**Background**

We spray crops under contract, mostly on small or steep fields that a tractor can't enter. We build and maintain our own field equipment. We need a hybrid spraying quadcopter: four electric rotors, fed by an on-board petrol generator, so that a crew can work all day away from mains power. It travels in a van with other equipment and is set up at the edge of the field.

**Goals**

- Carry 16 litres of spray (16 kg) and empty the tank in 8 minutes or less, at 3 bar.
- Fly for at least 40 minutes on one filling of fuel.
- Have thrust of twice the take-off weight for gusts and pull-ups.
- If the engine stops at full take-off mass, keep hovering power for at least 45 seconds, to land.
- Pack into a van bay 1,300 mm long, 700 mm wide and 600 mm high. The spray boom may come off; arms and propellers stay on.

**Constraints**

- Take-off mass at most 40 kg, with full spray and full fuel.
- Generator 6 kW, on a 48 V supply.
- The boom's tip must survive a 20 N pull from the crop or a knock.
- Work in air up to 40 °C, in dust, spray, liquid fertiliser and daily wash water.
- 50 aircraft a year.
- Materials and bought parts: aim for €12,000 an aircraft. Tooling made only for this product: at most €15,000 in all.
- Our own technicians must be able to change an arm or the spray tank in the field with hand tools.

# The design

**What 40 kg asks of four rotors**

At 40 kg each rotor lifts 98 N in hover and 196 N at full thrust. The generator's 6 kW sets the propeller. A 36-inch disc has 0.657 m², so the ideal hover power is 98^1.5 / √(2 × 1.2 × 0.657) = 773 W a rotor. With real blades I expect about 1.16 kW at the shaft, or 5.5 kW for all four from the supply. Pump, fans and electronics add 0.3 kW. A 30-inch propeller loses: power rises as the diameter falls, to about 6.6 kW. The motors stand 1,020 by 1,100 mm apart, which leaves 106 mm between the nearest tips.

Each motor drives its propeller directly. Hover needs about 4.6 N·m and full thrust 9. The motor gives 0.10 N·m/A, so 7 N·m at a steady 70 A and 12 at a short 120 A. Its 95 rpm/V gives 4,200 rpm unloaded at 44.4 V, against some 3,300 at full thrust. No gearbox is needed.

**Power for the peaks, and for an engine stop**

Full thrust draws about 4 × 79 = 316 A. The generator gives 135 A, so a battery lying straight on the bus gives the other 181 A. A 12-cell, 3.3 Ah pack rated 75C runs at 55C then. It holds 44.4 × 3.3 = 147 Wh, which at 5.8 kW is 91 s on paper. I count on about a minute at that current.

**Packing the arms beside the body**

Arms that fold down lose. The front hinge lies 441 mm from the motor and 335 mm above the ground, so the motor would end 106 mm below ground. The arms therefore turn sideways through 123.5° on vertical pins, front ones aft and rear ones forward. With equal hinge positions they would lie in one line. The rear hinges sit 64 mm further out, which puts the folded tubes 23 mm apart, face to face. A spring clip on each rear motor mount grips the front arm. The blades swing on their own pivots to lie fore and aft.

**A fold that doesn't hang on its pin**

At full thrust the front fold sees 196 N × 0.441 m = 86 N·m, less about 7 for the arm's weight. A 5 mm pin 11.5 mm off the axis shouldn't carry that. A sleeve over both halves does. They sit in its 38 mm bore with 0.05 mm of play, and it screws onto a coarse thread on the outer half. In the relief behind its thread, 45 mm outside and 41.5 inside, the 86 N·m gives at most 35 MPa and the sleeve's preload 17 more, against a yield near 275 for 6061-T6. I expect 20 N·m on a hook spanner to clamp the faces with about 4 kN, enough to keep them shut to some 50 N·m. That covers hover. Above it the faces may part slightly while the bore still carries the bending. A spring catch in the sleeve's rim stops it unscrewing.

**Tubes and frame at the price**

Carbon tube and sheet would be lighter, but the parts aim decides for 7075-T6 aluminium. The inner arm tubes are 30 × 1.2 mm, the outer ones 30 × 1. At the corner clamp the moment is 196 × 0.5235 = 103 N·m, or 136 MPa in the inner tube, against a yield near 500.

One flat plate can't take that moment: 2.2 mm thick over the clamp's 52 mm width, it would see over 2,000 MPa. So I split the same metal into a 1.2 mm bottom plate and a 1 mm top plate, 54 mm apart. Root clamps turn the moment into push and pull of about 1.9 kN in the plates. Channel walls in 1 mm 5052 join them, and two bulkheads close nose and tail into boxes against twist.

**Liquid, fuel and engine in balance**

The spray tank holds 16.3 litres. A tank wholly on top of the frame would rise nearly 40 mm higher. This one has a belly through the frame and a keel under it, so the last liquid runs to an outlet in the keel. HDPE swells and shrinks, so its four bolts run in spacers that slide in slots, and it carries no frame load.

The generator hangs under the rear on rubber bushes. The fuel sits forward in a cage of 2 mm phenolic laminate, with the battery on the cage's front. Burning 2.6 kg of fuel 108 mm ahead of centre moves the balance by about 7 mm. A heat shield stands between engine and tanks. Each cylinder has a shroud and a 100 W fan that blows aft through 46 fins.

**The spray line and its boom**

Four 015 fan tips pass 0.59 L/min each at 3 bar, or 2.4 L/min, from a pump rated 5 L/min. Both 16 × 0.8 mm boom halves plug 45 mm into one spar across the cage, so the cage sides are loaded in their own plane. A 20 N pull at the tip acts 550 mm from the spar's end: 11 N·m, or 80 MPa in the boom.

**Fifty a year, hardly any tooling**

Only the two rotomoulded tanks and the pressed EPDM feet need moulds. Frame plates and walls are cut by laser, and the cage's plates are routed; the walls keep to simple brake bends. Arm tubes are sawn and drilled in jigs. Fold halves, sleeves and motor bells are turned, then milled. Clamps and mounts are milled from 6061 bar. Fold liners and mount caps are printed in PA12. Engine set, motor kits, blades, controllers, pump and nozzles are bought. Screws are A4 stainless, against fertiliser.

**Wires through a moving joint**

Each arm carries two 4.5 mm power wires and a signal lead inside its tube. They pass the fold through smooth liners, stacked parallel to the pin so that all bend alike. Spray hoses run under the boom into push-in ports. Fuel lines run in grommets above the exhaust. Where they cross the right tail pipe, a leak would drip onto hot steel, so the right shroud's floor runs on aft over the pipe as a drip guard. Its inner edge lies 8.5 mm to the side of the pipe and turns down 3.5 mm, and the guard ends 8 mm past the pipe's mouth. From the front it couldn't pass the exhaust port, so both shrouds go on from the sides. The guard lies only 4.5 mm above the pipe: how hot it gets, and whether a drip blown off its end can light in the exhaust, have to be tested. So has a stop on a slope, nose down: with the fans still, petrol on the guard can run forward along the shroud's floor to the hot exhaust port.

**Building it and taking it apart**

Walls and bulkheads are bonded and riveted to the bottom plate; then come lower clamps, skids, cage and generator. Boards and finished arms go in from above, and the screwed top plate closes the frame. The spray tank drops through it, followed by boom, mast, battery and propellers.

In the field, one screw frees the mast so that the tank can lift out after its four bolts and its strainer are undone. With the tank off, an arm pulls out once its root screw is removed, its clamp screws are slackened with a key pushed through the tank's foam pad, and its wires are unplugged. The battery needs only its plug and strap.

**Check against the brief**

- 16 litres: met only at the drawn size, 16.3 to the neck. The slots allow for a tank 1.5% short, and one that small all round holds 15.6, so the mould must be drawn for about 16.8.
- Emptying in 8 minutes: met by tip rating, 16 / 2.36 = 6.8 minutes.
- 40 kg with full spray and fuel: missed. The dry budget is 21.4 kg, which gives 40.0. My tally with cables is nearer 23.3 kg, so about 41.9. Until weight comes out, test flights carry 16 kg of spray with 0.9 litres of fuel, or 14 kg with full fuel. The craft must be weighed first, as either load comes within 0.1 kg of the limit. The 1.9 kg must be sought in the engine set, the motors, which have torque to spare, and the tank walls; what each yields and costs has to be worked out, and so does the extra power that lighter motors turn to heat. If it isn't there, would the buyer accept 14 kg a load?
- 40 minutes: missed with 16 kg of spray, to be tested with 14. 2.6 kg of fuel at an assumed 0.5 kg/kWh is 5.2 kWh; at 6.4 kW on the crank that is 49 minutes, with 14 kg of spray. With 16 kg and 0.9 litres of fuel it is about 13, until the 1.9 kg is out.
- 6 kW at 48 V: met by the generator's rating. Hover at 40 kg leaves only 0.2 kW, and next to none at 40 °C, where thinner air asks some 3% more. What the engine gives in that heat has to be measured; if it falls short of hover, the load must come down.
- Twice the weight in thrust: motor torque suffices, 9 of 12 N·m; thrust to be tested. It lasts seconds, as it leans on the battery.
- 45 seconds without engine: to be tested, about a minute expected.
- Van bay: met, about 1,130 × 630 × 531 mm of 1,300 × 700 × 600, with the boom off and blades fore and aft.
- Boom tip, 20 N: met, 80 MPa against a yield near 500.
- Air at 40 °C: to be tested. I estimate 3.3 kW of heat a cylinder and 20.5 W/K from the fins, so 161 K over the air, or about 200 °C.
- Dust, spray and wash water: to be tested; stainless screws, anodising, HDPE and sealed or potted units serve it. The power board is still bare and needs a protective coating.
- Field changes: met with hand tools for the tank and the rear arms. Missed for a front arm: end-on, its power plug is about 20 mm across the corners, too large for the two rubber grommets of 14 mm bore on its way, so it must be unsoldered. Each front arm's power leads need a plug pair ahead of the front bulkhead; its room beside the avionics has to be worked out.
- Price and tooling: not costed. Parts against €12,000 and moulds against €15,000 have to be priced before release. Aluminium tube and sheet, and moulds for tanks and feet only, serve them.

The frame is also soft in twist, at an estimated 16 Hz, and the flight controller must be tuned around that.

**Too heavy, and front arms that must be unsoldered**

The model below doesn't have the front arms' plug pairs, the lighter parts, the larger spray tank or the power board's coating yet. All four hold up release, the lighter parts and the larger tank unless the buyer accepts 14 kg. The drip guard's test with a hot engine must come before the first flight.

design.py (build123d, millimetres) builds the pieces and their assembly, and ends with product, the parts list, where each made piece names the folder of its shop programs. Its other words: bodies: what moves as one, the first standing still; joins: how the copies of a body hold; joints: a tree, each at 0 in the pose drawn; stops: copies that meet at the end of a range; loops: pins that close a linkage; cables: drawn only; order: each copy with the way it comes from, and how far; show: about six seconds of the product at work; bends: pressed aside as the other moves; limbs: a latch, tab or flap that bends as part of its piece; carries: the load of its use; yearly: how many are made in a year; spec: the ratings, loads, sizes and flows of such a product; drives: what moves each axis; tools: tool points with their payload; balances: it walks, flies, swims or balances. Part 1 of 5:

FILE: design.py
"""Hybrid crop-spraying quadcopter: 16 litres, 6 kW petrol generator, folding arms. Nose at +x, boom along y."""
import math
from functools import cache

from build123d import *


UP = (Align.CENTER, Align.CENTER, Align.MIN)
SIDES = (-1, 1)
CORNERS = [(1, -1), (1, 1), (-1, 1), (-1, -1)]  # front right, front left, rear left, rear right
CLEAR = {3: 3.4, 4: 4.5, 5: 5.5, 6: 6.6}
PITCH = {2: 0.4, 3: 0.5, 4: 0.7, 5: 0.8, 6: 1}
LEAD_IN, EDGE = 0.5, 0.3
CARBON = "phenolic laminate"
TUBING = "aluminium 7075-T6"
SKIN = "aluminium 7075-T6"
ALLOY, FOLD_ALLOY = "aluminium 6061-T6", "aluminium 7075-T6"

# Rotor layout
MOTOR_X, MOTOR_Y, ARM_Z = 510, 550, 335
ARM_ANGLE, ARM_LENGTH = 56.5, 521  # from the nose; motor axis to the frame's corner
SPIN = (1, -1, 1, -1)  # 1 is anticlockwise from above
PROP_ANGLE = (61, 121, 67, 105)
ARM_COS, ARM_SIN = math.cos(math.radians(ARM_ANGLE)), math.sin(math.radians(ARM_ANGLE))
ROOT_X, ROOT_Y = MOTOR_X - ARM_LENGTH * ARM_COS, MOTOR_Y - ARM_LENGTH * ARM_SIN

# Centre frame: two skins on channel walls; two bulkheads close its nose and its tail to boxes, which take the twist.
# 50 N up and down at alternate motors move each 2.2 mm, at 75 MPa and without the tank's help; the twist mode is 16 Hz.
BOTTOM_SKIN, TOP_SKIN, FRAME_GAP = 1.2, 1, 54
HALF_LENGTH, HALF_WIDTH = 245, 130
DECK_Z, ROOF_Z = ARM_Z - FRAME_GAP / 2, ARM_Z + FRAME_GAP / 2  # the plates' inner faces
UNDER_Z, TOP_Z = DECK_Z - BOTTOM_SKIN, ROOF_Z + TOP_SKIN
THIN, THIN_BEND = 1, 1  # sheet for the walls, the battery's tray and the shrouds
WALL_X, WALL_Y = HALF_LENGTH - 3, HALF_WIDTH - 3  # the walls' outer faces
SIDE_WALL, END_WALL = (394, 7.5), (189, 17)  # length, and how far the flanges are mitred to clear the root clamps
FLANGE, FLANGE_LINE, RIVET_D, RIVET_HOLE, WALL_NUT_HOLE, KEY_WAY = 12, 6.5, 3, 3.1, 4.2, 5
SIDE_SCREWS, END_SCREWS, BULKHEAD_SCREWS = (-183, -135, -75, -25, 25, 75, 135, 183), (-70, 0, 70), (-90, -30, 30, 90)
SIDE_RIVETS = (-183, -100, 36, 100, 183)  # the end walls and bulkheads have theirs under the screws
BULKHEAD_X, BULKHEAD_FLANGE, BULKHEAD_TAB = 114, 226, (19, 48)
BULKHEAD_VENT, BULKHEAD_VENTS, WAY_Y, WAY_Z = 30, (-60, 0, 60), 112, (ARM_Z - 12, ARM_Z + 12)
CLAMP_WIDTH, CLAMP_THICK, CLAMP_BOLTS, CLAMP_SPLIT = 52, 9, 41, 0.6
CLAMP_STATIONS = (7, 57)  # in from the corner
CLAMP_SPAN, CLAMP_CHEEK, CLAMP_FILLET = CLAMP_STATIONS[1] - CLAMP_STATIONS[0], 1.5, 4.5
CLAMP_RELIEF, CLAMP_SINK_D, CLAMP_SINK, TOP_SCREWS, TOP_THREAD, LOCATOR_HOLE = (32, 9), 7.5, 4.5, 22, 8.5, 4.2
TANK_BOLT, TANK_SLOT, SPACER_TUBE, TANK_FLOAT = (223, 49), (14, 8.5), (7, 4.6), 0.2  # the tank may be 1.5 % long or short
HATCH, HATCH_X, HATCH_R = (72, 80), 171, 22  # plugs, fuses and avionics are reached here
DECK_WINDOW, DECK_WINDOW_AT = (40, 70), (77, 50)
ENGINE_WAY, PUMP_WAY = (-214, 28), (-138, 100)  # where cables pass the bottom plate
BIG_GROMMET, SMALL_GROMMET, FLOOR_GROMMET = (20, 15, 1.5, 25, 2), (10, 7, 1.5, 13, 1.5), (10, 7, 2, 13, 1.5)  # hole, bore, panel, flange, its thickness
WAY_GROMMET, TUBE_GROMMET, FUEL_GROMMET = (18, 14, 1.5, 22, 1.5), (14, 10, 1.5, 18, 2), (12, 8, 1, 15, 1.5)
BUTTON_X, BUTTON_D, BUTTON_HOLE, AERIAL_X, FITTING_Z = (105, 125), 8, 8.4, 83, 343
MAST_X, MAST_Y, MAST_D, MAST_WALL, MAST_Z, MAST_LENGTH = 254, 16, 10, 1, 325, 194
MAST_FOOT, MAST_FOOT_Z, MAST_SCREWS, MAST_THREAD = (22, 20, 46), 312, (13, 36), 6.5
MAST_LOCK_Z, MAST_LOCK_HOLE, MAST_LEAD_Y = 350, 4.2, -6  # one screw frees the mast, so that the tank lifts out
DISPLAY_Y, LEAD_HOLE = 62, 12

# Arms and folds
TUBE_D, STUB_WALL, ARM_WALL, BOND = 30, 1.2, 1, 0.1
FRONT_FOLD, REAR_FOLD = 441, 377  # in from the motor axis; the rear arms nest outside the front ones
STUB_END = ARM_LENGTH + CLAMP_STATIONS[1] + 5
FOLD_D, PILOT_PLAY, FOLD_FLOOR, FORK_LENGTH, TONGUE_LENGTH = 38, 0.05, 17, 79, 60
PILOT_D = FOLD_D - PILOT_PLAY  # the sleeve's bore splints both halves
FOLD_THREAD, FOLD_PITCH, FOLD_THREAD_AT, FOLD_THREAD_END = 41, 3, 18, 27  # a stub trapezoidal thread on the tongue, coarse against dirt
THREAD_FLOOR, THREAD_TIP, THREAD_ANGLE, THREAD_PLAY = 38.2, 1.2, 30, 0.3  # the groove's floor, its width there, its flanks; play on the diameter
FOLD_SKIRT, FORK_SHOULDER, FORK_SCREWS, TONGUE_SOCKET, FOLD_SCREW_HOLE = 33.5, 17.5, (75,), 34, 3.2
RING_AT, RING_GROOVE, RING_ROOT, RING_CORD = 20.5, 2, 36, 1.5  # O-ring 33 x 1.5
PIN_D, PIN_LENGTH, FORK_HOLE, TONGUE_HOLE, PIN_OFFSET, FOLD_ANGLE = 5, 20, 4.98, 5.1, 11.5, 123.5  # the pin's play lets the sleeve draw the faces together
FOLD_STEP = round((FOLD_D / 2 - PIN_OFFSET) * math.tan(math.radians(FOLD_ANGLE / 2)), 1)
STEP_Y, LUG_Y, EAR_Y, LUG_REACH, FORK_WIDTH, FORK_GAP, TONGUE = 2.5, 6.5, 9, 5.5, 22, 11.1, 11
FOLD_BORE, BORE_CORNER, LUG_CORNER, LUG_PLAY = 27.6, 4.5, 2.2, 0.3  # while it folds, the arm's weight puts up to 110 MPa on the fork's lugs
LINER_FLANGE, LINER_WALL, LINER_LIP, LINER_KEY, LINER_PLAY, LOOM_Y = 1, 1.2, 2, 3, 0.2, -4
TUBE_STOP = FOLD_FLOOR + LINER_FLANGE
SLEEVE_D, SLEEVE_COLLAR, SLEEVE_TAIL, SLEEVE_RELIEF, SLEEVE_RELIEF_D, SLEEVE_TURNS = 45, 33.7, 23.5, 5, 41.5, 16
SLEEVE_BORE, SLEEVE_ROOT = THREAD_FLOOR + THREAD_PLAY, FOLD_THREAD + THREAD_PLAY
RIM, RIM_BORE, NOTCHES, NOTCH, NOTCH_RAMP = 2.5, 41.6, 12, 4.8, 33  # ratchet teeth in the sleeve's rim
FLUTES, FLUTE_D, FLUTE_DEPTH, FLUTE_LENGTH = 10, 10, 1, 34
CATCH_AT, CATCH_ROOT, CATCH_LEAF, CATCH_WIDTH, CATCH_TIP, CATCH_HOLES = 47, 13, 20, 8, 4, (3.5, 9.5)
CATCH_STRIP, CATCH_BEND, CATCH_RISE, CATCH_PRESSED = 0.4, 2, 12.5, 4.5  # the last two in degrees; pressed, it bears 440 MPa and pushes back with 5 N
TONGUE_SCREWS = [CATCH_AT + x for x in CATCH_HOLES]
ARM_CLIP, ARM_CLIP_X, ARM_CLIP_REACH, ARM_CLIP_BORE = (16, 0.6), -36, 18.3, 29.2  # holds the folded arms

# Motor mount: x outward from the motor axis, z from the arm's axis
POD_BACK, POD_NOSE, POD_WIDTH, POD_TOP, POD_BOTTOM = -50, 50, 70, 19, -12
POD_NOSE_R, POD_BACK_R, POD_WALL, POD_DECK, POD_WEB = 30, 4, 1.5, 3, 3
POD_SCREW_Y, POD_BOSS_R, POD_FILLET = 30, 3.5, 5.5
NECK_END, NECK_R, NECK_FLAT, NECK_WAY = -92, 16.5, 4, 22
NECK_EAR, EAR_TOP, EAR_BOTTOM, SPOT_FACE = 23, 4.5, -6.5, 6
PINCH_X, PINCH_Y, LOCATOR_X = (-86, -74), 19.3, -60
SLIT, SAW_D, SAW_Y, SAW_X = 1.5, 50, 37, -76
NUT_HOLE, PHASE_HOLE, PHASE_X = 24, 13, -38
CAP_HEIGHT, CAP_WALL, CAP_THREAD, CAP_LUG, NOSE_SCREW_Z = 6, 1.2, 10, 8, -7

# Speed controller on its two clamps
ESC_X, ESC_SIZE, ESC_STATIONS = -140, (82, 48, 25), 70
ESC_CLAMP, ESC_BOLTS, ESC_STRAP, STRAP_FILLET = (46, 18, 6), 38, (1.5, 8), 2.2  # the strap: its wall, its ears
POWER_HOLE_X, PHASE_HOLE_X = -157, -123

# Motor: z from the mount's deck
BASE_D, BASE_FLANGE, BASE_STEP_D, STATOR_Z, STATOR_BORE, BASE_TOP = 106, 2.5, 58, 9, 40, 27
BASE_PCD, BASE_VENTS, VENT_CORNER = 50, (44, 99, 4, 8), 4.5  # vents: inner and outer diameter, spokes, their width
BEARING_BORE, BEARING_D, BEARING_WIDTH, BEARING_LIP = 12, 28, 8, 25  # 6001-2RS
SPACER_D, SPACER, BEARING_SEAT, OUTER_SPACER_D = 16, 8, BEARING_D - 0.02, BEARING_D - 0.2
BEARING_TOP = 2 * BEARING_WIDTH + SPACER
STATOR_D, STATOR_HEIGHT, SLOTS, POLES, MAGNET_BORE, YOKE_D = 96, 18, 36, 42, 97, 104
BELL_D, BELL_RIM, BELL_SEAT, BELL_ROOF, BELL_TOP, BELL_BOSS_D, HUB_Z = 107, 6, 28, BEARING_TOP + SPACER, 34, 34, 41
BELL_VENTS, BELL_EDGE, BELL_BORE = (44, 92, 6, 10), 1.5, BEARING_BORE - 0.03
SHAFT_HEAD_D, SHAFT_HEAD, SHAFT_THREAD, SHAFT_TIP, SHAFT_BORE, SHAFT_BORE_END = 16, 3, 10, -13, 7, 6

# Propeller, 36 inch
PIVOT_R, HUB_WIDTH, HUB_FLANGE, HUB_BLOCK, HUB_SCREWS = 32, 27, 4.5, 30, 18
BLADE_ROOT, BLADE_ROOT_D, WASHER, HUB_CAP, PIVOT_D = 8, 26, 0.5, 4, 6
HUB_HEIGHT = HUB_FLANGE + BLADE_ROOT + 2 * WASHER
PIVOT_SHOULDER, PIVOT_RELIEF = 20, 2  # 0.5 short of the stack, so that the lock nut sets the blade's friction
PIVOT_COLLAR, PIVOT_HOLE = 3, PIVOT_D + 0.1  # the collar keeps the screw's relief out of the cap
BLADE_Z = HUB_FLANGE + WASHER + BLADE_ROOT / 2
# from the pivot: station, leading edge, chord, pitch, thickness, height of the leading edge
BLADE_ROWS = [(16, 12, 24, 0, 7, 0), (32, 14, 29, 5, 7.5, 1), (55, 21, 44, 14, 8, 5), (82, 27, 66, 18, 8, 9), (112, 30, 81, 17, 8, 10), (160, 30, 82, 14, 7, 9),
              (230, 27, 73, 11, 5.6, 7), (300, 22, 60, 9, 4.4, 6), (365, 16, 45, 7, 3.4, 6), (405, 10, 33, 6, 2.6, 6), (425, 1, 18, 6, 1.6, 6)]

# Skids
SKID_D, SKID_WALL, SKID_BEND, SKID_KNEE, SKID_X, SKID_Y = 18, 1.2, 45, 30, 368, 243
FOOT_D, FOOT_GROOVE_D, FOOT_LENGTH, FOOT_X, FOOT_RIBS = 26, 23.5, 82, 216, 7
SKID_CLAMP, SKID_CAP, SKID_PINCH, SKID_STRAP = 12, 32, 25, (2, 7)
LEG_Z = UNDER_Z - SKID_CLAMP

# Spray tank
TANK_SEAT, TANK_PAD, TANK_PAD_INSET = 4.5, 6, 3  # the tank's seal is squeezed from 6 to 4.5
TANK_Z, TANK_WALL, TANK_ROUND, TANK_EDGE, TANK_INSET = TOP_Z + TANK_SEAT, 3, 20, 8, 1
TANK_TOP, TANK_TAIL, TANK_NOSE, TANK_SHOULDER = 495, 418, 472, 476  # 16.3 litres to the neck
CROWN_X, CROWN_Y = (-30, 110), 72
BELLY_X, BELLY_Y, BELLY_Z, BELLY_R = 111, 108, 316, 10
KEEL_X, KEEL_Z, TANK_PLAY, COVE = (-34, 44), 180, 3, 2
FILLER_X, FILLER_D, FILLER_HOLE, FILLER_TOP, FILLER_PITCH = 40, 90, 80, 514, 6
BREATHER_X, BREATHER_D, BREATHER_HEIGHT, BREATHER_HOLE = -134, 36, 20, 24
TANK_SLOPE = math.degrees(math.atan2(TANK_TOP - TANK_TAIL, CROWN_X[0] + HALF_LENGTH - TANK_INSET))
BREATHER = Pos(BREATHER_X, 0, TANK_TOP - (CROWN_X[0] - BREATHER_X) * math.tan(math.radians(TANK_SLOPE))) * Rot(0, -TANK_SLOPE, 0)
INSERT_D, INSERT_DEPTH, INSERT_THREAD = 8.5, 11, 13.5
OUTLET_X, OUTLET_Y, OUTLET_END, OUTLET_PIPE, OUTLET_BORE, OUTLET_THREAD = -4, -70, 104, 20, 14, 24  # a drop pipe through the cage's floor
NECK_D, NECK_HOLE, NECK_HEIGHT = 28, 24, 14  # the fuel tank's necks

# Cage, fuel tank and battery
PLATE, FLOOR_Z, FLOOR_X, FLOOR_Y, FLOOR_CORNER = 2, 122, (-44, 176), 116, 8
CAGE_HEIGHT = UNDER_Z - FLOOR_Z
CAGE_Y, CAGE_END_X, CAGE_APRON = 111, 163.5, (-29, 38)  # the plates' middle planes; apron: where it ends, how high
CAGE_SIDE_X, CAGE_END = (46, CAGE_END_X - PLATE / 2), 2 * CAGE_Y + PLATE
TAB, TAB_HEIGHT, TAB_SLOT, TAB_RELIEF = 20, 1.8, 2.2, 2.6
CAGE_SIDE_TABS, CAGE_END_TABS = (76, 144), (-30, 30)
POST_D, POST_THREAD, TIE_D, TIE_AT, TIE_THREAD = 8, 10, 6, (50.5, 283), 8
FRONT_POST, REAR_POST = (CAGE_END_X + (PLATE + POST_D) / 2, 105), (-36, WALL_Y - FLANGE_LINE)
FLOOR_WINDOW, FLOOR_WINDOW_Y = (80, 56), 62
LOUVRE_Z, LOUVRE_PITCH, LOUVRES, LOUVRE = 134, 16, 10, (48, 8)
LOUVRE_Y, SIDE_LOUVRES, SIDE_LOUVRE_Z, SIDE_LOUVRE_TILT = (-62, 0, 62), ((69, 38), (144, 26)), 196, 28
FUEL_X, FUEL_SIZE, FUEL_R, FUEL_WALL = 108, (105, 216, 180), 10, 3  # 3.5 litres
FUEL_RECESS = 10.5, 48, 66  # for the boom's spar: how deep, how high, where it runs out
FUEL_PAD, FUEL_PAD_Y, FUEL_PAD_Z, PAD, ROOF_PAD = (100, 12), 31, 186, 3, 7
FUEL_NECK_Z, FUEL_NECK_END, WINDOW = 262, FUEL_SIZE[1] / 2 + NECK_HEIGHT, 37
SPOUT_D, SPOUT_Y, SPOUT_Z, SPOUT_BEND = 34, 173, 296, 25  # the filler is moulded on, and ends above the fuel and clear of the frame
SENSOR_WAY, OUTLET_WAY, INLET_WAY, GAUGE_D, GAUGE_FLANGE = (32, 8), 34, 20, 30, 38  # in the cage's floor
BATTERY, BATTERY_Y, STRAP = (43, 72, 136), -10, (20, 0.8)
BATTERY_LIP, BATTERY_PLAY = 18, 0.5  # of its tray
TRAY_BACK = CAGE_END_X + PLATE / 2
BATTERY_X, BATTERY_Z = TRAY_BACK + THIN, LOUVRE_Z + LOUVRE[1] / 2
BATTERY_SOCKET, SOCKET_SCREWS, SOCKET_EAR, SOCKET_WINDOW = (222, 9), 34, 3, (11, 23)  # ahead of the pack, with free air under the plug
FUSE, FUSE_Y, FUSE_Z, SWITCH, SWITCH_AT = (24, 26, 54), -33, 192, (36, 52, 12), (146, -70)
SHIELD, SHIELD_Y, SHIELD_Z, SHIELD_SCREW_Z = 0.8, 125, (130, 288), (146, 236)  # keeps the engine's heat from the tank
SHIELD_X, FUEL_LINE_Y, FUEL_LINE_Z, SHIELD_EAR = REAR_POST[0] - POST_D / 2, -143, (248, 266), 10

# Spray circuit
BOOM_X, BOOM_Z, BOOM_D, BOOM_WALL, BOOM_END, NOZZLE_Y = 55, 155, 16, 0.8, 662, (385, 650)
SPAR_D, SPAR_WALL, SPAR_SOCKET, SPAR_DEPTH, SPAR_BOSS = 18, 1.2, BOOM_D + 0.1, 45, 32  # both booms plug into one spar
BOOM_CLAMP, BOOM_FLANGE, BOOM_SCREWS, BOOM_PINCH, BOOM_SLIT, BOOM_EAR, BOOM_JAW = (21, 38, 14), 6, 29, (13, 10), 2, 17, 10
HANGER_D, HANGER_WIDTH, HANGER_EAR, HANGER_EAR_WIDTH, HANGER_DROP, HANGER_PINCH = 21, 12, 16, 12, 15.5, 12.5
HOSE_Z, PORT_DEPTH = 128, {12: 23, 8: 18.5}  # how far a hose goes into a push-in fitting, past collet and O-ring
NOZZLE_PORT, NOZZLE_LENGTH, NOZZLE_VALVE_Z, NOZZLE_STUD = 24, 50, -20, (7, 17.5)  # the stud turns until the ports lie along the boom, and a nut locks it
BAYONET_D, BAYONET_LUG, BAYONET_Z, BAYONET_PLAY = 17, (4, 1.5, 3), 6, 0.2  # lug: width, how far it stands out, height
LINE_X, LINE_Z, RETURN_X, LINK_GAP = 21, 150, 38, 8
STRAINER_PORT, PUMP_PORT, METER_PORT, SPLITTER_PORT, BRANCH_PORT = 33, 26, 30, 28, 23
PUMP_X, PUMP_Y, PUMP_Z, PUMP_END, PUMP_FEET = 5, 44, 146, 104, (28, 58)
INLET_Z, SUCTION_Z = 116, 80  # the pump's inlet and the strainer's port, both under the cage
METER_Y = PUMP_Y - PUMP_PORT - LINK_GAP - METER_PORT
SPLITTER_Y = METER_Y - METER_PORT - LINK_GAP - SPLITTER_PORT
PUMP_SCREWS = [(PUMP_X + i * PUMP_FEET[0] / 2, PUMP_END - 8 - (1 - j) * PUMP_FEET[1] / 2) for i, j in CORNERS]
SPLITTER_SCREWS = [(x, SPLITTER_Y) for x in (LINE_X + 2, RETURN_X - 2)]

# Generator unit: z from the cylinders' axis
ENGINE_X, ENGINE_Z, CRANK_THROW, ROD_LENGTH, BORE = -132, 240, 17.5, 58, 45
GENERATOR_D, GENERATOR_VENTS, COWL_D = 108, 6, 116
CASE_X, CASE_Y, CASE_BOTTOM, CASE_TOP, CASE_BOLTS, ROD_Z = 33, 38, -45, 44, (52, 56), 6.5
FIN, FIN_X, FIN_Y, FIN_THICK, FIN_PITCH, FINS, BARREL_D = (64, 93), -6, 38.5, 0.8, 2, 46, 52  # machined fins for forced air, which fill the shroud from the crankcase to its outer wall
PLUG_Y, PLUG_SEAT, PLUG_REACH, PLUG_WELL, PLUG_CAP = 112, -17, 8.6, 24, 13  # CM6; the well takes a 14 mm plug socket
SENSOR_RING, SENSOR_SLEEVE, SENSOR_OFFSET, SENSOR_NOTCH = (14, 10.2, 0.8), (3, 12), 12.5, 5  # a thermocouple under each plug; its sleeve lies in a notch of the well
EXHAUST_Y, EXHAUST_D, EXHAUST_Z = 76, 24, -50
SHROUD_PLAY = 0.5  # to the fins' tips, the carrier and the generator's flange
SHROUD_Y, SHROUD_Z, SHROUD_BACK, SHROUD_FOOT, SHROUD_GAP = 130, FIN[1] / 2 + SHROUD_PLAY, -38, 18, 0.3
SHROUD_SCREWS, SHROUD_FEET, CLINCH_HOLE = 24, (24, 26), 5.4
FAN_Y, FAN, FAN_DEPTH, FAN_HOLES, FAN_BORE = 84, 80, 38, 71.5, 76  # 80 mm fan
CARRIER, CARRIER_SIZE, CARRIER_TAIL, CARRIER_WINDOW, CARRIER_BAY = 4, (132, 84), (-128, 26), (38, 60), 16
MOUNTS, MOUNT_STEM, MOUNT_THREAD, MOUNT_SPIGOT = (108, 60), 10, 13, 14
BUSH_D, BUSH, BUSH_FREE, BUSH_WASHER = 20, 10, 11.2, 1.5
MOUNT_LENGTH, MOUNT_HEAD = 2 * BUSH + CARRIER, UNDER_Z - ENGINE_Z - CASE_TOP - CARRIER - BUSH
MUFFLER_X, MUFFLER_Y, MUFFLER, MUFFLER_TOP, TAIL_X, TAIL_Z = 10, 91, (84, 60, 63), -53, -58, -63
GUARD_BACK, GUARD_EDGE, GUARD_SIDE, GUARD_LIP = -150, 72, 12, 3.5  # drip guard over the right tail pipe: its end, its inner edge, how far its outer side stands up and its lip hangs down
NIPPLE_X, NIPPLE_Y, NIPPLE_Z, SHEET = -68, -30, (-3, 9), 1.5
THROTTLE_X, SERVO_X, THROTTLE_ARM, THROTTLE_Z, LEVER = -66, -102, 16, 23, 1.5
LINK_PIN, LINK_WIDTH, LINK_Z, CLIP_Z = 3, 7, THROTTLE_Z + LEVER + 0.1, THROTTLE_Z + LEVER + SHEET + 0.3
SERVO_SCREWS, SERVO_WINDOW = (-19.2, 8.6), (23.4, 12.8)
IGNITION_X, IGNITION_SCREWS = -56, 38
CARRIER_THREADS = [*[(SERVO_X + x, 2) for x in SERVO_SCREWS], *[(IGNITION_X + i * IGNITION_SCREWS / 2, 3) for i in SIDES]]
# The rectifier loses 110 W; its own fan holds it 40 K over the air.
CONTROLLER, CONTROLLER_SCREWS, CONTROLLER_WAY = (36, 110, 52), (64, 36), (56, 22)
CONTROLLER_FIN, CONTROLLER_FINS, CONTROLLER_FAN = (1.2, 24), 13, (50, 15)

# Boards
BOARD_X, BOARD, BOARD_CORNER, BOARD_THICK, BOARD_SCREWS, STANDOFF = -167, (80, 88), 4, 2, (70, 78), 12
SOCKETS = [(x, y) for x in (-19, 19) for y in (-24, 0, 24)]  # rear right, generator, rear left; front right, battery, front left
BRANCH_Y = 36  # the fused outlets: pump on the left, power module on the right
XT90, QS8 = (10, 21, 5, 11), (13, 25, 7, 12.5)  # thickness, width, pin, pins apart
SOCKET_KINDS = [XT90 if y else QS8 for _, y in SOCKETS]
SOCKET_TURNS = [180 * (y < 0) for _, y in SOCKETS]  # each arm's plus pin lies outboard, next to its fuse
SOCKET_HEIGHT, PLUG_HEIGHT, PIN_PLAY = 13, 12, 0.2
TRAY_X, TRAY, TRAY_SCREWS = 171, (86, 84), (76, 74)


def half_section(points):
    """The face that is revolved about z, from (diameter, z) pairs."""
    with BuildSketch(Plane.XZ) as face:
        with BuildLine():
            Polyline(*[(d / 2, z) for d, z in points], close=True)
        make_face()
    return face.sketch


def facing(point, way):
    """A place whose z points along way."""
    return Plane(origin=point, z_dir=way).location


def grid(size, x=0, y=0):
    return [(x + i * size[0] / 2, y + j * size[1] / 2) for i, j in CORNERS]


def on_arm(inward, across=0):
    """The four points that lie so far in from the frame's corners."""
    x, y = ROOT_X - inward * ARM_COS - across * ARM_SIN, ROOT_Y - inward * ARM_SIN + across * ARM_COS
    return [(i * x, j * y) for i, j in CORNERS]


def upright(x, y, way):
    """The place of a wall: its outer face stands at x, y, and its flanges point the way given."""
    return Plane((x, y, ARM_Z), (-way[1], way[0], 0), (*way, 0)).location


def along_walls(side):
    """The places on the flanges of the side walls, then of the end walls and the bulkheads."""
    return ([(x, j * (WALL_Y - FLANGE_LINE)) for j in SIDES for x in side] + [(i * (WALL_X - FLANGE_LINE), y) for i in (1, -1) for y in END_SCREWS]
            + [(i * (BULKHEAD_X + FLANGE_LINE), y) for i in (1, -1) for y in BULKHEAD_SCREWS])


CLAMP_HOLES, TOP_HOLES = ([p for s in CLAMP_STATIONS for side in SIDES for p in on_arm(s, side * apart / 2)] for apart in (CLAMP_BOLTS, TOP_SCREWS))
ROOT_LOCATORS = on_arm(CLAMP_STATIONS[1])
WALL_SCREWS, WALL_RIVETS = along_walls(SIDE_SCREWS), along_walls(SIDE_RIVETS)
HATCHES = [(i * HATCH_X, 0) for i in SIDES]
TANK_BOLTS = [(i * TANK_BOLT[0], j * TANK_BOLT[1]) for i, j in CORNERS]
FRONT_POSTS, REAR_POSTS = ([(x, j * y) for j in SIDES] for x, y in (FRONT_POST, REAR_POST))
SOCKET_BOLTS = [(BATTERY_SOCKET[0], BATTERY_SOCKET[1] + j * SOCKET_SCREWS / 2) for j in SIDES]
ENGINE_WAYS = [(ENGINE_WAY[0], j * ENGINE_WAY[1]) for j in SIDES]
STANDOFFS = grid(BOARD_SCREWS, BOARD_X) + grid(TRAY_SCREWS, TRAY_X)


# ---------------------------------------------------------------- centre frame

def frame_outline(inset=0.0, corner=4):
    x, y = HALF_LENGTH - inset, HALF_WIDTH - inset
    reach = ROOT_X * ARM_COS + ROOT_Y * ARM_SIN - inset
    quarter = [(x, (reach - x * ARM_COS) / ARM_SIN), ((reach - y * ARM_SIN) / ARM_COS, y)]
    half = quarter + [(-u, v) for u, v in quarter[::-1]]
    with BuildSketch() as outline:
        Polygon(*half, *[(-u, -v) for u, v in half], align=None)
        if corner:
            fillet(outline.vertices(), corner)
    return outline.sketch


def tab_slots(lengthwise, crosswise):
    with BuildSketch() as slots:
        for places, angle in ((lengthwise, 0), (crosswise, 90)):
            with Locations(*places):
                SlotCenterToCenter(TAB, TAB_SLOT, rotation=angle)
    return slots.sketch


def cage_slots():
    return tab_slots([(x, j * CAGE_Y) for x in CAGE_SIDE_TABS for j in SIDES], [(CAGE_END_X, y) for y in CAGE_END_TABS])


def tabbed(x0, x1, height, tabs):
    """An upright plate with tabs on both edges; the reliefs beside them let it seat."""
    with BuildSketch() as wall:
        with Locations((x0, 0)):
            Rectangle(x1 - x0, height, align=Align.MIN)
        with Locations(*[(x, height / 2) for x in tabs]):
            Rectangle(TAB, height + 2 * TAB_HEIGHT)
        with Locations(*[(x + side * (TAB + TAB_RELIEF) / 2, y) for x in tabs for side in SIDES for y in (0, height)]):
            Circle(TAB_RELIEF / 2, mode=Mode.SUBTRACT)
    return wall.sketch


def tank_slots():
    with BuildSketch() as slots:
        with Locations(*TANK_BOLTS):
            SlotOverall(*TANK_SLOT)
    return slots.sketch


@cache
def make_bottom_plate():
    with BuildPart() as plate:
        with BuildSketch():
            add(frame_outline())
            add([cage_slots(), tank_slots()], mode=Mode.SUBTRACT)
            with Locations((sum(KEEL_X) / 2, 0)):
                RectangleRounded(KEEL_X[1] - KEEL_X[0] + 2 * TANK_PLAY, 2 * (BELLY_Y + TANK_PLAY), BELLY_R + TANK_PLAY, mode=Mode.SUBTRACT)
            with Locations(*[(DECK_WINDOW_AT[0], j * DECK_WINDOW_AT[1]) for j in SIDES]):
                RectangleRounded(*DECK_WINDOW, 16, mode=Mode.SUBTRACT)
            with Locations(BATTERY_SOCKET):
                RectangleRounded(*SOCKET_WINDOW, 4, mode=Mode.SUBTRACT)
        extrude(amount=BOTTOM_SKIN)
        for places, d in ((CLAMP_HOLES + FRONT_POSTS + REAR_POSTS, CLEAR[4]), (WALL_RIVETS, RIVET_HOLE), (grid(MOUNTS, ENGINE_X), CLEAR[6]),
                          (STANDOFFS + SOCKET_BOLTS, CLEAR[3]), (ENGINE_WAYS, BIG_GROMMET[0]), ([PUMP_WAY], SMALL_GROMMET[0])):
            with Locations(*places):
                Hole(d / 2)
    return plate.part


def roof_openings():
    with BuildSketch() as openings:
        RectangleRounded(2 * (BELLY_X + TANK_PLAY), 2 * (BELLY_Y + TANK_PLAY), BELLY_R + TANK_PLAY)
        with Locations(*HATCHES):
            RectangleRounded(*HATCH, HATCH_R)
    return openings.sketch


@cache
def make_top_plate():
    with BuildPart() as plate:
        with BuildSketch():
            add(frame_outline())
            add([roof_openings(), tank_slots()], mode=Mode.SUBTRACT)
        extrude(amount=TOP_SKIN)
        for places, d in ((TOP_HOLES + ROOT_LOCATORS, CLEAR[4]), (WALL_SCREWS, CLEAR[3]), (CLAMP_HOLES, KEY_WAY)):  # a key reaches the clamp screws
            with Locations(*places):
                Hole(d / 2)
    return plate.part


def thin_bend(plane, corner, ways, legs):
    """The section of a square bend in thin sheet: its inner faces meet at corner, and its legs run from there along the plane's x and y, the ways given."""
    align = tuple(Align.MIN if w > 0 else Align.MAX for w in ways)
    with BuildSketch(plane) as section:
        for grow, mode in ((THIN, Mode.ADD), (0, Mode.SUBTRACT)):
            with Locations(tuple(c - w * grow for c, w in zip(corner, ways))):
                RectangleRounded(2 * legs[0] + 8, 2 * legs[1] + 8, THIN_BEND + grow, align=align, mode=mode)
        with Locations(tuple(c - w * THIN for c, w in zip(corner, ways))):
            Rectangle(legs[0] + THIN, legs[1] + THIN, align=align, mode=Mode.INTERSECT)
    return section.sketch


# A wall's outer face is z = 0, y is up, and its flanges point to +z. They are drawn with x along the wall and y out from that face.
BEND_ROOM = THIN + THIN_BEND
WEB_HEIGHT = FRAME_GAP - 2 * BEND_ROOM


def flange(length, mitre, holes):
    with BuildSketch() as face:
        Polygon((-length / 2, BEND_ROOM), (length / 2, BEND_ROOM), (length / 2 - mitre, FLANGE), (mitre - length / 2, FLANGE), align=None)
        for x, d in holes:
            with Locations((x, FLANGE_LINE)):
                Circle(d / 2, mode=Mode.SUBTRACT)
    return face.sketch


def web(length, holes, height=WEB_HEIGHT):
    with BuildSketch() as face:
        Rectangle(length, height)
        for place, d in holes:
            with Locations(place):
                Circle(d / 2, mode=Mode.SUBTRACT)
    return face.sketch


def channel_wall(face, bottom, top):
    with BuildPart() as wall:
        extrude(face, THIN, dir=(0, 0, 1))
        for j, leg in zip(SIDES, (bottom, top)):
            extrude(thin_bend(Plane.YZ, (j * (FRAME_GAP / 2 - THIN), THIN), (-j, 1), (THIN_BEND, THIN_BEND)), leg.bounding_box().max.X, both=True)
            extrude(Plane.XZ.offset(-j * FRAME_GAP / 2) * leg, THIN, dir=(0, -j, 0))
    return wall.part


def side_faces(hand, fittings=()):
    """Web, bottom flange and top flange; hand is 1 on the left. A key reaches the rear post's screw through the top flange."""
    post = hand * REAR_POST[0]
    return (web(SIDE_WALL[0], [((hand * x, FITTING_Z - ARM_Z), d) for x, d in fittings]),
            flange(*SIDE_WALL, [*[(hand * x, RIVET_HOLE) for x in SIDE_RIVETS], (post, CLEAR[4])]), flange(*SIDE_WALL, [*[(x, WALL_NUT_HOLE) for x in SIDE_SCREWS], (post, KEY_WAY)]))


def right_faces():
    return side_faces(-1, [(AERIAL_X, CLEAR[6]), *[(x, BUTTON_HOLE) for x in BUTTON_X]])


def end_flanges():
    return [flange(*END_WALL, [(y, d) for y in END_SCREWS]) for d in (RIVET_HOLE, WALL_NUT_HOLE)]


def front_faces():
    holes = [*[(p, CLEAR[3]) for p in grid(MAST_SCREWS, -MAST_Y)], ((-MAST_LEAD_Y, 0), SMALL_GROMMET[0]), ((-DISPLAY_Y, 0), LEAD_HOLE)]
    return web(END_WALL[0], holes), *end_flanges()


def rear_faces():
    with BuildSketch() as face:
        add(web(END_WALL[0], [(p, CLEAR[4]) for p in grid(CONTROLLER_SCREWS)]))
        RectangleRounded(*CONTROLLER_WAY, 5, mode=Mode.SUBTRACT)
    return face.sketch, *end_flanges()


BULKHEAD_END = WALL_Y - THIN  # the outer faces of its tabs


def bulkhead_faces():
    holes = [*[((j * WAY_Y, z - ARM_Z), WAY_GROMMET[0]) for j in SIDES for z in WAY_Z], *[((y, 0), BULKHEAD_VENT) for y in BULKHEAD_VENTS]]
    with BuildSketch() as face:
        add([web(BULKHEAD_FLANGE, []), web(2 * (BULKHEAD_END - BEND_ROOM), [], BULKHEAD_TAB[1])])
        for place, d in holes:
            with Locations(place):
                Circle(d / 2, mode=Mode.SUBTRACT)
    return face.sketch, *[flange(BULKHEAD_FLANGE, 0, [(y, d) for y in BULKHEAD_SCREWS]) for d in (RIVET_HOLE, WALL_NUT_HOLE)]


@cache
def make_right_wall():
    return channel_wall(*right_faces())


@cache
def make_left_wall():
    return channel_wall(*side_faces(1))


@cache
def make_front_wall():
    return channel_wall(*front_faces())


@cache
def make_rear_wall():
    return channel_wall(*rear_faces())


TAB_HOLE = FITTING_Z - ARM_Z, BUTTON_X[1] - BULKHEAD_X  # the kill button passes wall and tab


@cache
def make_bulkhead():
    """Its tabs are bonded to the side walls."""
    reach, height = BULKHEAD_TAB
    with BuildPart() as bulkhead:
        add(channel_wall(*bulkhead_faces()))
        for j in SIDES:
            extrude(thin_bend(Plane.XZ, (j * (BULKHEAD_END - THIN), THIN), (-j, 1), (THIN_BEND, reach - THIN)), height / 2, both=True)
        with Locations(facing((-BULKHEAD_END, *TAB_HOLE), (-1, 0, 0))):
            Hole(BUTTON_HOLE / 2, THIN)
    return bulkhead.part


def clamp_half(width, height, thick, bolts, d, bore=TUBE_D, stations=(0,)):
    """Half of a split clamp for a tube, whose axis is z."""
    with BuildPart() as clamp:
        with BuildSketch():
            with Locations((0, (height + CLAMP_SPLIT / 2) / 2)):
                Rectangle(width, height - CLAMP_SPLIT / 2)
            Circle(bore / 2, mode=Mode.SUBTRACT)
        extrude(amount=thick / 2, both=True)
        with Locations(*[facing((side * bolts / 2, height, z), (0, 1, 0)) for side in SIDES for z in stations]):
            Hole(d / 2)
    return clamp.part


SADDLES = [side * CLAMP_SPAN / 2 for side in SIDES]


def clamp_window():
    with BuildSketch() as window:
        RectangleRounded(CLAMP_WIDTH - 2 * CLAMP_CHEEK, CLAMP_SPAN - CLAMP_THICK, CLAMP_FILLET)
    return window.sketch


def clamp_relief():
    with BuildSketch() as relief:
        RectangleRounded(CLAMP_RELIEF[0], CLAMP_SPAN + CLAMP_THICK - 2 * CLAMP_CHEEK, CLAMP_FILLET)
    return relief.sketch


def root_clamp(d):
    """Two saddles tied by cheeks, which pass the arm's bending to both plates as pull and push."""
    with BuildPart() as clamp:
        add(clamp_half(CLAMP_WIDTH, FRAME_GAP / 2, CLAMP_SPAN + CLAMP_THICK, CLAMP_BOLTS, d, stations=SADDLES))
        extrude(Plane.XZ * clamp_window(), FRAME_GAP, both=True, mode=Mode.SUBTRACT)
    return clamp.part


@cache
def make_lower_clamp():
    """Tapped M4 from both faces."""
    with BuildPart() as clamp:
        add(root_clamp(4))
        extrude(Plane.XZ.offset(-FRAME_GAP / 2) * clamp_relief(), CLAMP_RELIEF[1], dir=(0, -1, 0), mode=Mode.SUBTRACT)
    return clamp.part


@cache
def make_upper_clamp():
    """A screw in the inner saddle, where the tube is not bent, sets the arm's length and roll. With it out and the clamp screws slack, the arm pulls out of the frame."""
    with BuildPart() as clamp:
        add(root_clamp(CLEAR[4]))
        for apart, d, depth in ((CLAMP_BOLTS, CLAMP_SINK_D, CLAMP_SINK), (TOP_SCREWS, 4, TOP_THREAD)):
            with Locations(*[facing((x, FRAME_GAP / 2, z), (0, 1, 0)) for x, z in grid((apart, CLAMP_SPAN))]):
                Hole(d / 2, depth)
        with Locations(facing((0, FRAME_GAP / 2, SADDLES[0]), (0, 1, 0))):
            Hole(2)
    return clamp.part


def clamp_strap(width, thick, bolts, bore, wall, ear):
    """The light half of a split clamp: a band between two ears."""
    with BuildPart() as strap:
        with BuildSketch() as section:
            Circle(bore / 2 + wall)
            Rectangle(width, 2 * ear)
            fillet([v for v in section.vertices() if abs(v.Y - ear) < 0.01 and abs(v.X) < bolts / 2], STRAP_FILLET)
            Circle(bore / 2, mode=Mode.SUBTRACT)
            split(bisect_by=Plane.XZ.offset(-CLAMP_SPLIT / 2), keep=Keep.BOTTOM)
        extrude(amount=thick / 2, both=True)
        with Locations(*[facing((side * bolts / 2, ear, 0), (0, 1, 0)) for side in SIDES]):
            Hole(CLEAR[3] / 2)
    return strap.part


def bush_profile(outside, inside, length):
    return ([(outside - 2 * EDGE, length), (outside, length - EDGE), (outside, EDGE), (outside - 2 * EDGE, 0)], [(inside, 0), (inside, length)])


POST_LENGTH = TOP_Z - UNDER_Z + TANK_FLOAT


@cache
def make_frame_post():
    """The tank's bolt is drawn tight on it, and both slide in the plates' slots as the tank swells and shrinks."""
    outer, inner = bush_profile(*SPACER_TUBE, POST_LENGTH)
    with BuildPart() as post:
        revolve(half_section(outer + inner), Axis.Z)
    return post.part


@cache
def make_avionics_tray():
    with BuildPart() as tray:
        with BuildSketch():
            RectangleRounded(*TRAY, 6)
        extrude(amount=PLATE)
        with Locations(*grid(TRAY_SCREWS)):
            Hole(CLEAR[3] / 2)
    return tray.part


@cache
def make_power_board():
    with BuildPart() as board:
        with BuildSketch():
            RectangleRounded(*BOARD, BOARD_CORNER)
        extrude(amount=BOARD_THICK)
        with Locations(*grid(BOARD_SCREWS)):
            Hole(1.6)
        for (x, y), (_, _, pin, apart) in zip(SOCKETS, SOCKET_KINDS):
            with Locations(*[(x, y + j * apart / 2) for j in SIDES]):
                Hole((pin + PIN_PLAY) / 2)
    return board.part


@cache
def make_mast_foot():
    """Its back, x = 0, lies on the front wall."""
    depth, width, height = MAST_FOOT
    with BuildPart() as foot:
        with BuildSketch():
            Rectangle(depth, width, align=(Align.MIN, Align.CENTER))
        extrude(amount=height)
        fillet(foot.edges().filter_by(Axis.Z).group_by(Axis.X)[-1], 5)
        with Locations((MAST_X - WALL_X, 0, height)):
            Hole((MAST_D + BOND) / 2, MAST_FOOT_Z + height - MAST_Z)
        with Locations(*[facing((0, y, z), (-1, 0, 0)) for y, z in grid(MAST_SCREWS, 0, ARM_Z - MAST_FOOT_Z)]):
            Hole(1.5, MAST_THREAD)
        with Locations(facing((depth, 0, MAST_LOCK_Z - MAST_FOOT_Z), (1, 0, 0))):
            Hole(2, depth / 2)
    return foot.part


def tube(d, wall, length):
    with BuildPart() as stock:
        with BuildSketch():
            Circle(d / 2)
            Circle(d / 2 - wall, mode=Mode.SUBTRACT)
        extrude(amount=length)
    return stock.part


@cache
def make_mast():
    """The lock screw passes its front wall, which points the compass, and presses its back wall into the foot."""
    with BuildPart() as mast:
        add(tube(MAST_D, MAST_WALL, MAST_LENGTH))
        with Locations(facing((MAST_D / 2, 0, MAST_LOCK_Z - MAST_Z), (1, 0, 0))):
            Hole(MAST_LOCK_HOLE / 2, MAST_D / 2)
    return mast.part


# ---------------------------------------------------------------- arms

def stub_length(fold):
    return STUB_END - fold - TUBE_STOP


def arm_tube_holes(fold):
    """z along the tube from its outer end, diameter, direction, and whether through both walls; x is up."""
    return [(POD_BACK - LOCATOR_X, LOCATOR_HOLE, (1, 0, 0), False), *[(POD_BACK - x, TUBE_GROMMET[0], (1, 0, 0), False) for x in (PHASE_HOLE_X, POWER_HOLE_X)],
            *[(POD_BACK + fold - z, FOLD_SCREW_HOLE, (0, 1, 0), True) for z in TONGUE_SCREWS]]


def arm_tube_length(fold):
    return POD_BACK + fold - TUBE_STOP


def stub_holes(fold):
    return [*[(z - TUBE_STOP, FOLD_SCREW_HOLE, (0, 1, 0), True) for z in FORK_SCREWS], (ARM_LENGTH + CLAMP_STATIONS[1] - fold - TUBE_STOP, LOCATOR_HOLE, (1, 0, 0), False)]


def drilled_tube(wall, length, holes):
    """The holes for the fold's screws pass both walls, so that one tube serves a left and a right arm."""
    with BuildPart() as arm:
        add(tube(TUBE_D, wall, length))
        for z, d, way, through in holes:
            with Locations(facing(Vector(way) * TUBE_D / 2 + (0, 0, z), way)):
                Hole(d / 2, TUBE_D if through else TUBE_D / 2)
    return arm.part


@cache
def make_front_stub():
    return drilled_tube(STUB_WALL, stub_length(FRONT_FOLD), stub_holes(FRONT_FOLD))


@cache
def make_rear_stub():
    return drilled_tube(STUB_WALL, stub_length(REAR_FOLD), stub_holes(REAR_FOLD))


@cache
def make_front_arm_tube():
    return drilled_tube(ARM_WALL, arm_tube_length(FRONT_FOLD), arm_tube_holes(FRONT_FOLD))


@cache
def make_rear_arm_tube():
    return drilled_tube(ARM_WALL, arm_tube_length(REAR_FOLD), arm_tube_holes(REAR_FOLD))


def fold_socket(length):
    return [(TUBE_D + BOND + 2 * LEAD_IN, -length), (TUBE_D + BOND, LEAD_IN - length), (TUBE_D + BOND, -FOLD_FLOOR)]


def flatted_disc(d, flat, corner):
    with BuildSketch() as disc:
        Circle(d / 2)
        with Locations((0, flat)):
            Rectangle(d, d, align=(Align.CENTER, Align.MIN), mode=Mode.SUBTRACT)
        fillet([v for v in disc.vertices() if abs(v.Y - flat) < 0.01], corner)
    return disc.sketch


def cable_way(inset=0.0):
    return flatted_disc(FOLD_BORE - 2 * inset, LUG_Y - inset, BORE_CORNER - inset)


# Both halves of a fold: the hinge plane is z = 0, the socket lies toward -z, the pin along x.
FORK_OUTSIDE = [(PILOT_D, LUG_REACH), (PILOT_D, EDGE - FORK_SHOULDER), (PILOT_D - 2 * EDGE, -FORK_SHOULDER), (FOLD_SKIRT, -FORK_SHOULDER), (FOLD_SKIRT, 1 - FORK_LENGTH), (FOLD_SKIRT - 1, -FORK_LENGTH)]

TONGUE_OUTSIDE = [(PILOT_D, LUG_REACH), (PILOT_D, -FOLD_THREAD_AT), (FOLD_THREAD, -FOLD_THREAD_AT), (FOLD_THREAD, 1 - FOLD_THREAD_END), (FOLD_THREAD - 2, -FOLD_THREAD_END),
                  (TONGUE_SOCKET, -FOLD_THREAD_END), (TONGUE_SOCKET, LEAD_IN - TONGUE_LENGTH), (TONGUE_SOCKET - 2 * LEAD_IN, -TONGUE_LENGTH)]
FORK_LUGS, TONGUE_LUGS = [(-FORK_WIDTH / 2, -FORK_GAP / 2), (FORK_GAP / 2, FORK_WIDTH / 2)], [(-TONGUE / 2, TONGUE / 2)]
FORK_ROOM, TONGUE_ROOM = FORK_GAP, FORK_WIDTH + 2 * LUG_PLAY  # the width that the other half's lugs swing in


FLANK = math.tan(math.radians(THREAD_ANGLE / 2))
BACKLASH = 2 * THREAD_TIP + FLANK * (SLEEVE_ROOT - THREAD_FLOOR) - FOLD_PITCH
# Where the middle of each groove crosses +x, one pitch outside its thread; the sleeve is drawn tight, with the backlash taken up.
TONGUE_GROOVE, SLEEVE_GROOVE = -FOLD_THREAD_END - FOLD_PITCH, FOLD_THREAD_END + FOLD_PITCH - math.floor(50 * BACKLASH) / 100
GROOVE_TURNS = 5


def thread_groove(floor, mouth, z):
    """One turn of a right-hand groove, between the diameters of its floor and its mouth; it starts on +x at z and rises."""
    wide = THREAD_TIP + FLANK * abs(mouth - floor)
    section = half_section([(floor, z - THREAD_TIP / 2), (mouth, z - wide / 2), (mouth, z + wide / 2), (floor, z + THREAD_TIP / 2)])
    with BuildPart() as turn:
        with BuildLine() as path:
            Helix(FOLD_PITCH, FOLD_PITCH, floor / 2, center=(0, 0, z))
        sweep(section, path.line, is_frenet=True)
    return turn.part


def lug_plan(lugs):
    with BuildSketch() as plan:
        for x0, x1 in lugs:
            with Locations((x0, LUG_Y)):
                Rectangle(x1 - x0, FOLD_D / 2, align=Align.MIN)
    return plan.sketch


def swing_room(lugs, room):
    """What is cut down beside the lugs. The stop face runs on past the fork's lugs as two ears, which brace them from root to pin."""
    with BuildSketch() as plan:
        for y, width in ((EAR_Y, 1.5 * FOLD_D), (STEP_Y, room)):
            with Locations((0, y)):
                Rectangle(width, FOLD_D * 2 / 3 - y, align=(Align.CENTER, Align.MIN))
        add(lug_plan(lugs), mode=Mode.SUBTRACT)
        braces = [v for v in plan.vertices() if abs(v.Y - EAR_Y) < 0.01 and abs(abs(v.X) - lugs[-1][1]) < 0.01]
        if braces:
            fillet(braces, LUG_CORNER)
    return plan.sketch


def fold_half(outside, length, lugs, room, pin_hole, screws):
    with BuildPart() as half:
        revolve(half_section([*outside, *fold_socket(length), (0, -FOLD_FLOOR), (0, LUG_REACH)]), Axis.Z)
        with BuildSketch():  # the stop face
            Circle(FOLD_D)
            add(lug_plan(lugs), mode=Mode.SUBTRACT)
        extrude(amount=LUG_REACH, mode=Mode.SUBTRACT)
        extrude(cable_way(), FOLD_FLOOR, dir=(0, 0, -1), mode=Mode.SUBTRACT)
        extrude(swing_room(lugs, room), FOLD_STEP, dir=(0, 0, -1), mode=Mode.SUBTRACT)
        with Locations(facing((0, PIN_OFFSET, 0), (1, 0, 0))):
            Hole(pin_hole / 2)
        with Locations(*[facing((0, FOLD_D / 2, -z), (0, 1, 0)) for z in screws]):
            Hole(1.5, FOLD_D / 2)
    return half.part


@cache
def make_fold_fork():
    """The sleeve slides back on its skirt as far as the screw, which also pins the bonded tube."""
    return fold_half(FORK_OUTSIDE, FORK_LENGTH, FORK_LUGS, FORK_ROOM, FORK_HOLE, FORK_SCREWS)


@cache
def make_fold_tongue():
    with BuildPart() as tongue:
        add(fold_half(TONGUE_OUTSIDE, TONGUE_LENGTH, TONGUE_LUGS, TONGUE_ROOM, TONGUE_HOLE, TONGUE_SCREWS))
        for k in range(GROOVE_TURNS):
            add(thread_groove(THREAD_FLOOR, FOLD_THREAD + 1, TONGUE_GROOVE + k * FOLD_PITCH), mode=Mode.SUBTRACT)
    return tongue.part


@cache
def make_fold_liner():
    """The tube holds its flange on the socket's floor. It covers every metal edge of the cable way, and keeps the loom 15 from the pin as the arm folds."""
    d, flat = FOLD_BORE - 2 * LINER_PLAY, STEP_Y - LINER_PLAY
    with BuildPart() as liner:
        with Locations((0, 0, -TUBE_STOP)):
            Cylinder(TUBE_D / 2 - LINER_PLAY, LINER_FLANGE, align=UP)
        floor = Plane.XY.offset(-FOLD_FLOOR)
        extrude(floor * cable_way(LINER_PLAY), LINER_KEY, dir=(0, 0, 1))
        extrude(floor * flatted_disc(d, flat, BORE_CORNER), FOLD_FLOOR - LEAD_IN, dir=(0, 0, 1))
        extrude(flatted_disc(d - 2 * LINER_WALL, flat - LINER_LIP, BORE_CORNER - LINER_WALL), TUBE_STOP, dir=(0, 0, -1), mode=Mode.SUBTRACT)
        ends = liner.faces().filter_by(Plane.XY).sort_by(Axis.Z)
        for end, radius in ((ends[0], LINER_LIP), (ends[-1], 1)):
            fillet(end.inner_wires()[0].edges(), radius)
    return liner.part


SLEEVE_END = FOLD_THREAD_END + RIM
SLEEVE_OUTSIDE = [(SLEEVE_D - 2 * EDGE, SLEEVE_END), (SLEEVE_D, SLEEVE_END - EDGE), (SLEEVE_D, 3 - SLEEVE_TAIL), (SLEEVE_D - 4, -SLEEVE_TAIL)]
SPLINT_END = FOLD_THREAD_AT - SLEEVE_RELIEF
SLEEVE_INSIDE = [(RIM_BORE + 2 * EDGE, SLEEVE_END), (RIM_BORE, SLEEVE_END - EDGE), (RIM_BORE, FOLD_THREAD_END), (SLEEVE_BORE, FOLD_THREAD_END - 1), (SLEEVE_BORE, SPLINT_END),
                 (FOLD_D, SPLINT_END - 1), (FOLD_D, -FORK_SHOULDER), (SLEEVE_COLLAR, -FORK_SHOULDER)]
FLUTE_R = SLEEVE_D / 2 - FLUTE_DEPTH + FLUTE_D / 2


def rim_notch():
    """The catch rides up the ramp as the sleeve is screwed on, and stands against the square flank if it turns back."""
    inner, land, outer = RIM_BORE / 2 - 3, SLEEVE_D / 2 - 0.4, SLEEVE_D / 2 + 3
    foot = -NOTCH / 2 - (land - inner) / math.tan(math.radians(NOTCH_RAMP))
    with BuildSketch() as notch:
        Polygon((inner - 2, foot), (inner, foot), (land, -NOTCH / 2), (outer, -NOTCH / 2), (outer, NOTCH / 2), (inner - 2, NOTCH / 2), align=None)
    return notch.sketch


# The sleeve is a splint: both halves sit in its bore with 0.05 of play, so the arm's bending (38 N m in hover, 78 at full thrust) and the motor's torque
# pass through its wall, preloaded or not. Its shoulder draws the halves' faces together; a hook spanner in the rim at 20 N m gives 4 kN, which keeps them shut to 50 N m.
@cache
def make_lock_sleeve():
    """A greased union nut: it screws onto the tongue and seats on the fork's shoulder."""
    with BuildPart() as sleeve:
        revolve(half_section([*SLEEVE_OUTSIDE, (SLEEVE_COLLAR, -SLEEVE_TAIL), *SLEEVE_INSIDE[::-1]]), Axis.Z)
        with Locations((0, 0, -RING_AT)):
            Cylinder(RING_ROOT / 2, RING_GROOVE, mode=Mode.SUBTRACT)
        with Locations((0, 0, SPLINT_END)):
            Cylinder(SLEEVE_RELIEF_D / 2, SLEEVE_RELIEF, align=UP, mode=Mode.SUBTRACT)
        for k in range(GROOVE_TURNS):
            add(thread_groove(SLEEVE_ROOT, SLEEVE_BORE - 1, SLEEVE_GROOVE - (k + 1) * FOLD_PITCH), mode=Mode.SUBTRACT)
        with BuildSketch(Plane.XY.offset(-SLEEVE_TAIL)):
            with PolarLocations(FLUTE_R, FLUTES):
                Circle(FLUTE_D / 2)
        extrude(amount=FLUTE_LENGTH, mode=Mode.SUBTRACT)
        with BuildSketch(Plane.XY.offset(FOLD_THREAD_END)):
            with PolarLocations(0, NOTCHES):
                add(rim_notch())
        extrude(amount=RIM, mode=Mode.SUBTRACT)
    return sleeve.part


def catch_plan(leaf):
    with BuildSketch() as plan:
        half = [(CATCH_ROOT, CATCH_WIDTH / 2), (-1, CATCH_WIDTH / 2), (4 - leaf, CATCH_TIP / 2), (-leaf, CATCH_TIP / 2)]
        Polygon(*half, *[(x, -y) for x, y in half[::-1]], align=None)
        with Locations(*[(x, 0) for x in CATCH_HOLES]):
            Circle(FOLD_SCREW_HOLE / 2, mode=Mode.SUBTRACT)
    return plan.sketch


@cache
def make_lock_catch():
    """A leaf spring on the tongue, bent at x = 0; its tip stands in the sleeve's rim until a thumb presses it down."""
    rise = math.radians(CATCH_RISE)
    with BuildPart() as catch:
        with BuildSketch(Plane.XZ):
            with BuildLine():
                FilletPolyline((CATCH_ROOT, 0), (0, 0), (-CATCH_LEAF * math.cos(rise), CATCH_LEAF * math.sin(rise)), radius=CATCH_BEND + CATCH_STRIP)
                offset(amount=CATCH_STRIP, side=Side.RIGHT)
            make_face()
        extrude(amount=CATCH_WIDTH / 2, both=True)
        extrude(catch_plan(CATCH_LEAF * math.cos(rise)), CATCH_LEAF, both=True, mode=Mode.INTERSECT)
    return catch.part


@cache
def make_arm_clip():
    """Its back is x = 0; the tube that it grips lies along z."""
    width, thick = ARM_CLIP
    with BuildPart() as clip:
        with BuildSketch():
            for grow, mode in ((thick, Mode.ADD), (0, Mode.SUBTRACT)):
                with Locations((ARM_CLIP_REACH, 0)):
                    Circle(ARM_CLIP_BORE / 2 + grow, mode=mode)
                with Locations((thick - grow, 0)):
                    Rectangle(ARM_CLIP_REACH, 12 + 2 * grow, align=(Align.MIN, Align.CENTER), mode=mode)
            mouth, lip = ARM_CLIP_REACH + 9, math.sqrt((ARM_CLIP_BORE / 2) ** 2 - 9 ** 2)
            split(bisect_by=Plane.YZ.offset(mouth), keep=Keep.BOTTOM)
            for j in SIDES:  # lead-ins
                Polygon(*[(mouth + u, j * (lip + v)) for u, v in ((0, 0), (5, 3), (5, 3 + thick), (0, thick))][::j], align=None)
        extrude(amount=width / 2, both=True)
        with Locations(facing((0, 0, 0), (-1, 0, 0))):
            Hole(CLEAR[3] / 2)
    return clip.part


def pod_outline(inset=0.0, back=None):
    with BuildSketch() as outline:
        back = POD_BACK + (inset if back is None else back)
        with Locations((back, 0)):
            Rectangle(POD_NOSE - inset - back, POD_WIDTH - 2 * inset, align=(Align.MIN, Align.CENTER))
        fillet(outline.vertices().group_by(Axis.X)[-1], POD_NOSE_R - inset)
        fillet(outline.vertices().group_by(Axis.X)[0], POD_BACK_R - inset)
    return outline.sketch


def pod_pocket():
    with BuildSketch() as pocket:
        add(pod_outline(POD_WALL, POD_WEB))
        with Locations(*[(0, j * (POD_SCREW_Y + POD_BOSS_R)) for j in SIDES]):
            SlotCenterToCenter(2 * POD_BOSS_R, 2 * POD_BOSS_R, rotation=90, mode=Mode.SUBTRACT)
        offset(amount=-POD_FILLET)
        offset(amount=POD_FILLET)  # rounds the corners beside the bosses
    return pocket.sketch


def neck_section():
    """Across the arm: y, z. A ring that rises to the deck's level, and the ear that is slit."""
    tangent = math.atan2(NECK_FLAT, POD_TOP) + math.acos(NECK_R / math.hypot(NECK_FLAT, POD_TOP))
    y, z = NECK_R * math.sin(tangent), NECK_R * math.cos(tangent)
    with BuildSketch() as section:
        Circle(NECK_R)
        Polygon((-y, z), (y, z), (NECK_FLAT, POD_TOP), (-NECK_FLAT, POD_TOP), align=None)
        with Locations((0, EAR_BOTTOM)):
            Rectangle(NECK_EAR, EAR_TOP - EAR_BOTTOM, align=Align.MIN)
        fillet([v for v in section.vertices() if 0 < v.X < NECK_R and min(abs(v.Y - EAR_TOP), abs(v.Y - EAR_BOTTOM)) < 0.01], POD_FILLET)
    return section.sketch


MOTOR_SCREWS = [(i * BASE_PCD / 2 * math.sqrt(0.5), j * BASE_PCD / 2 * math.sqrt(0.5)) for i, j in CORNERS]
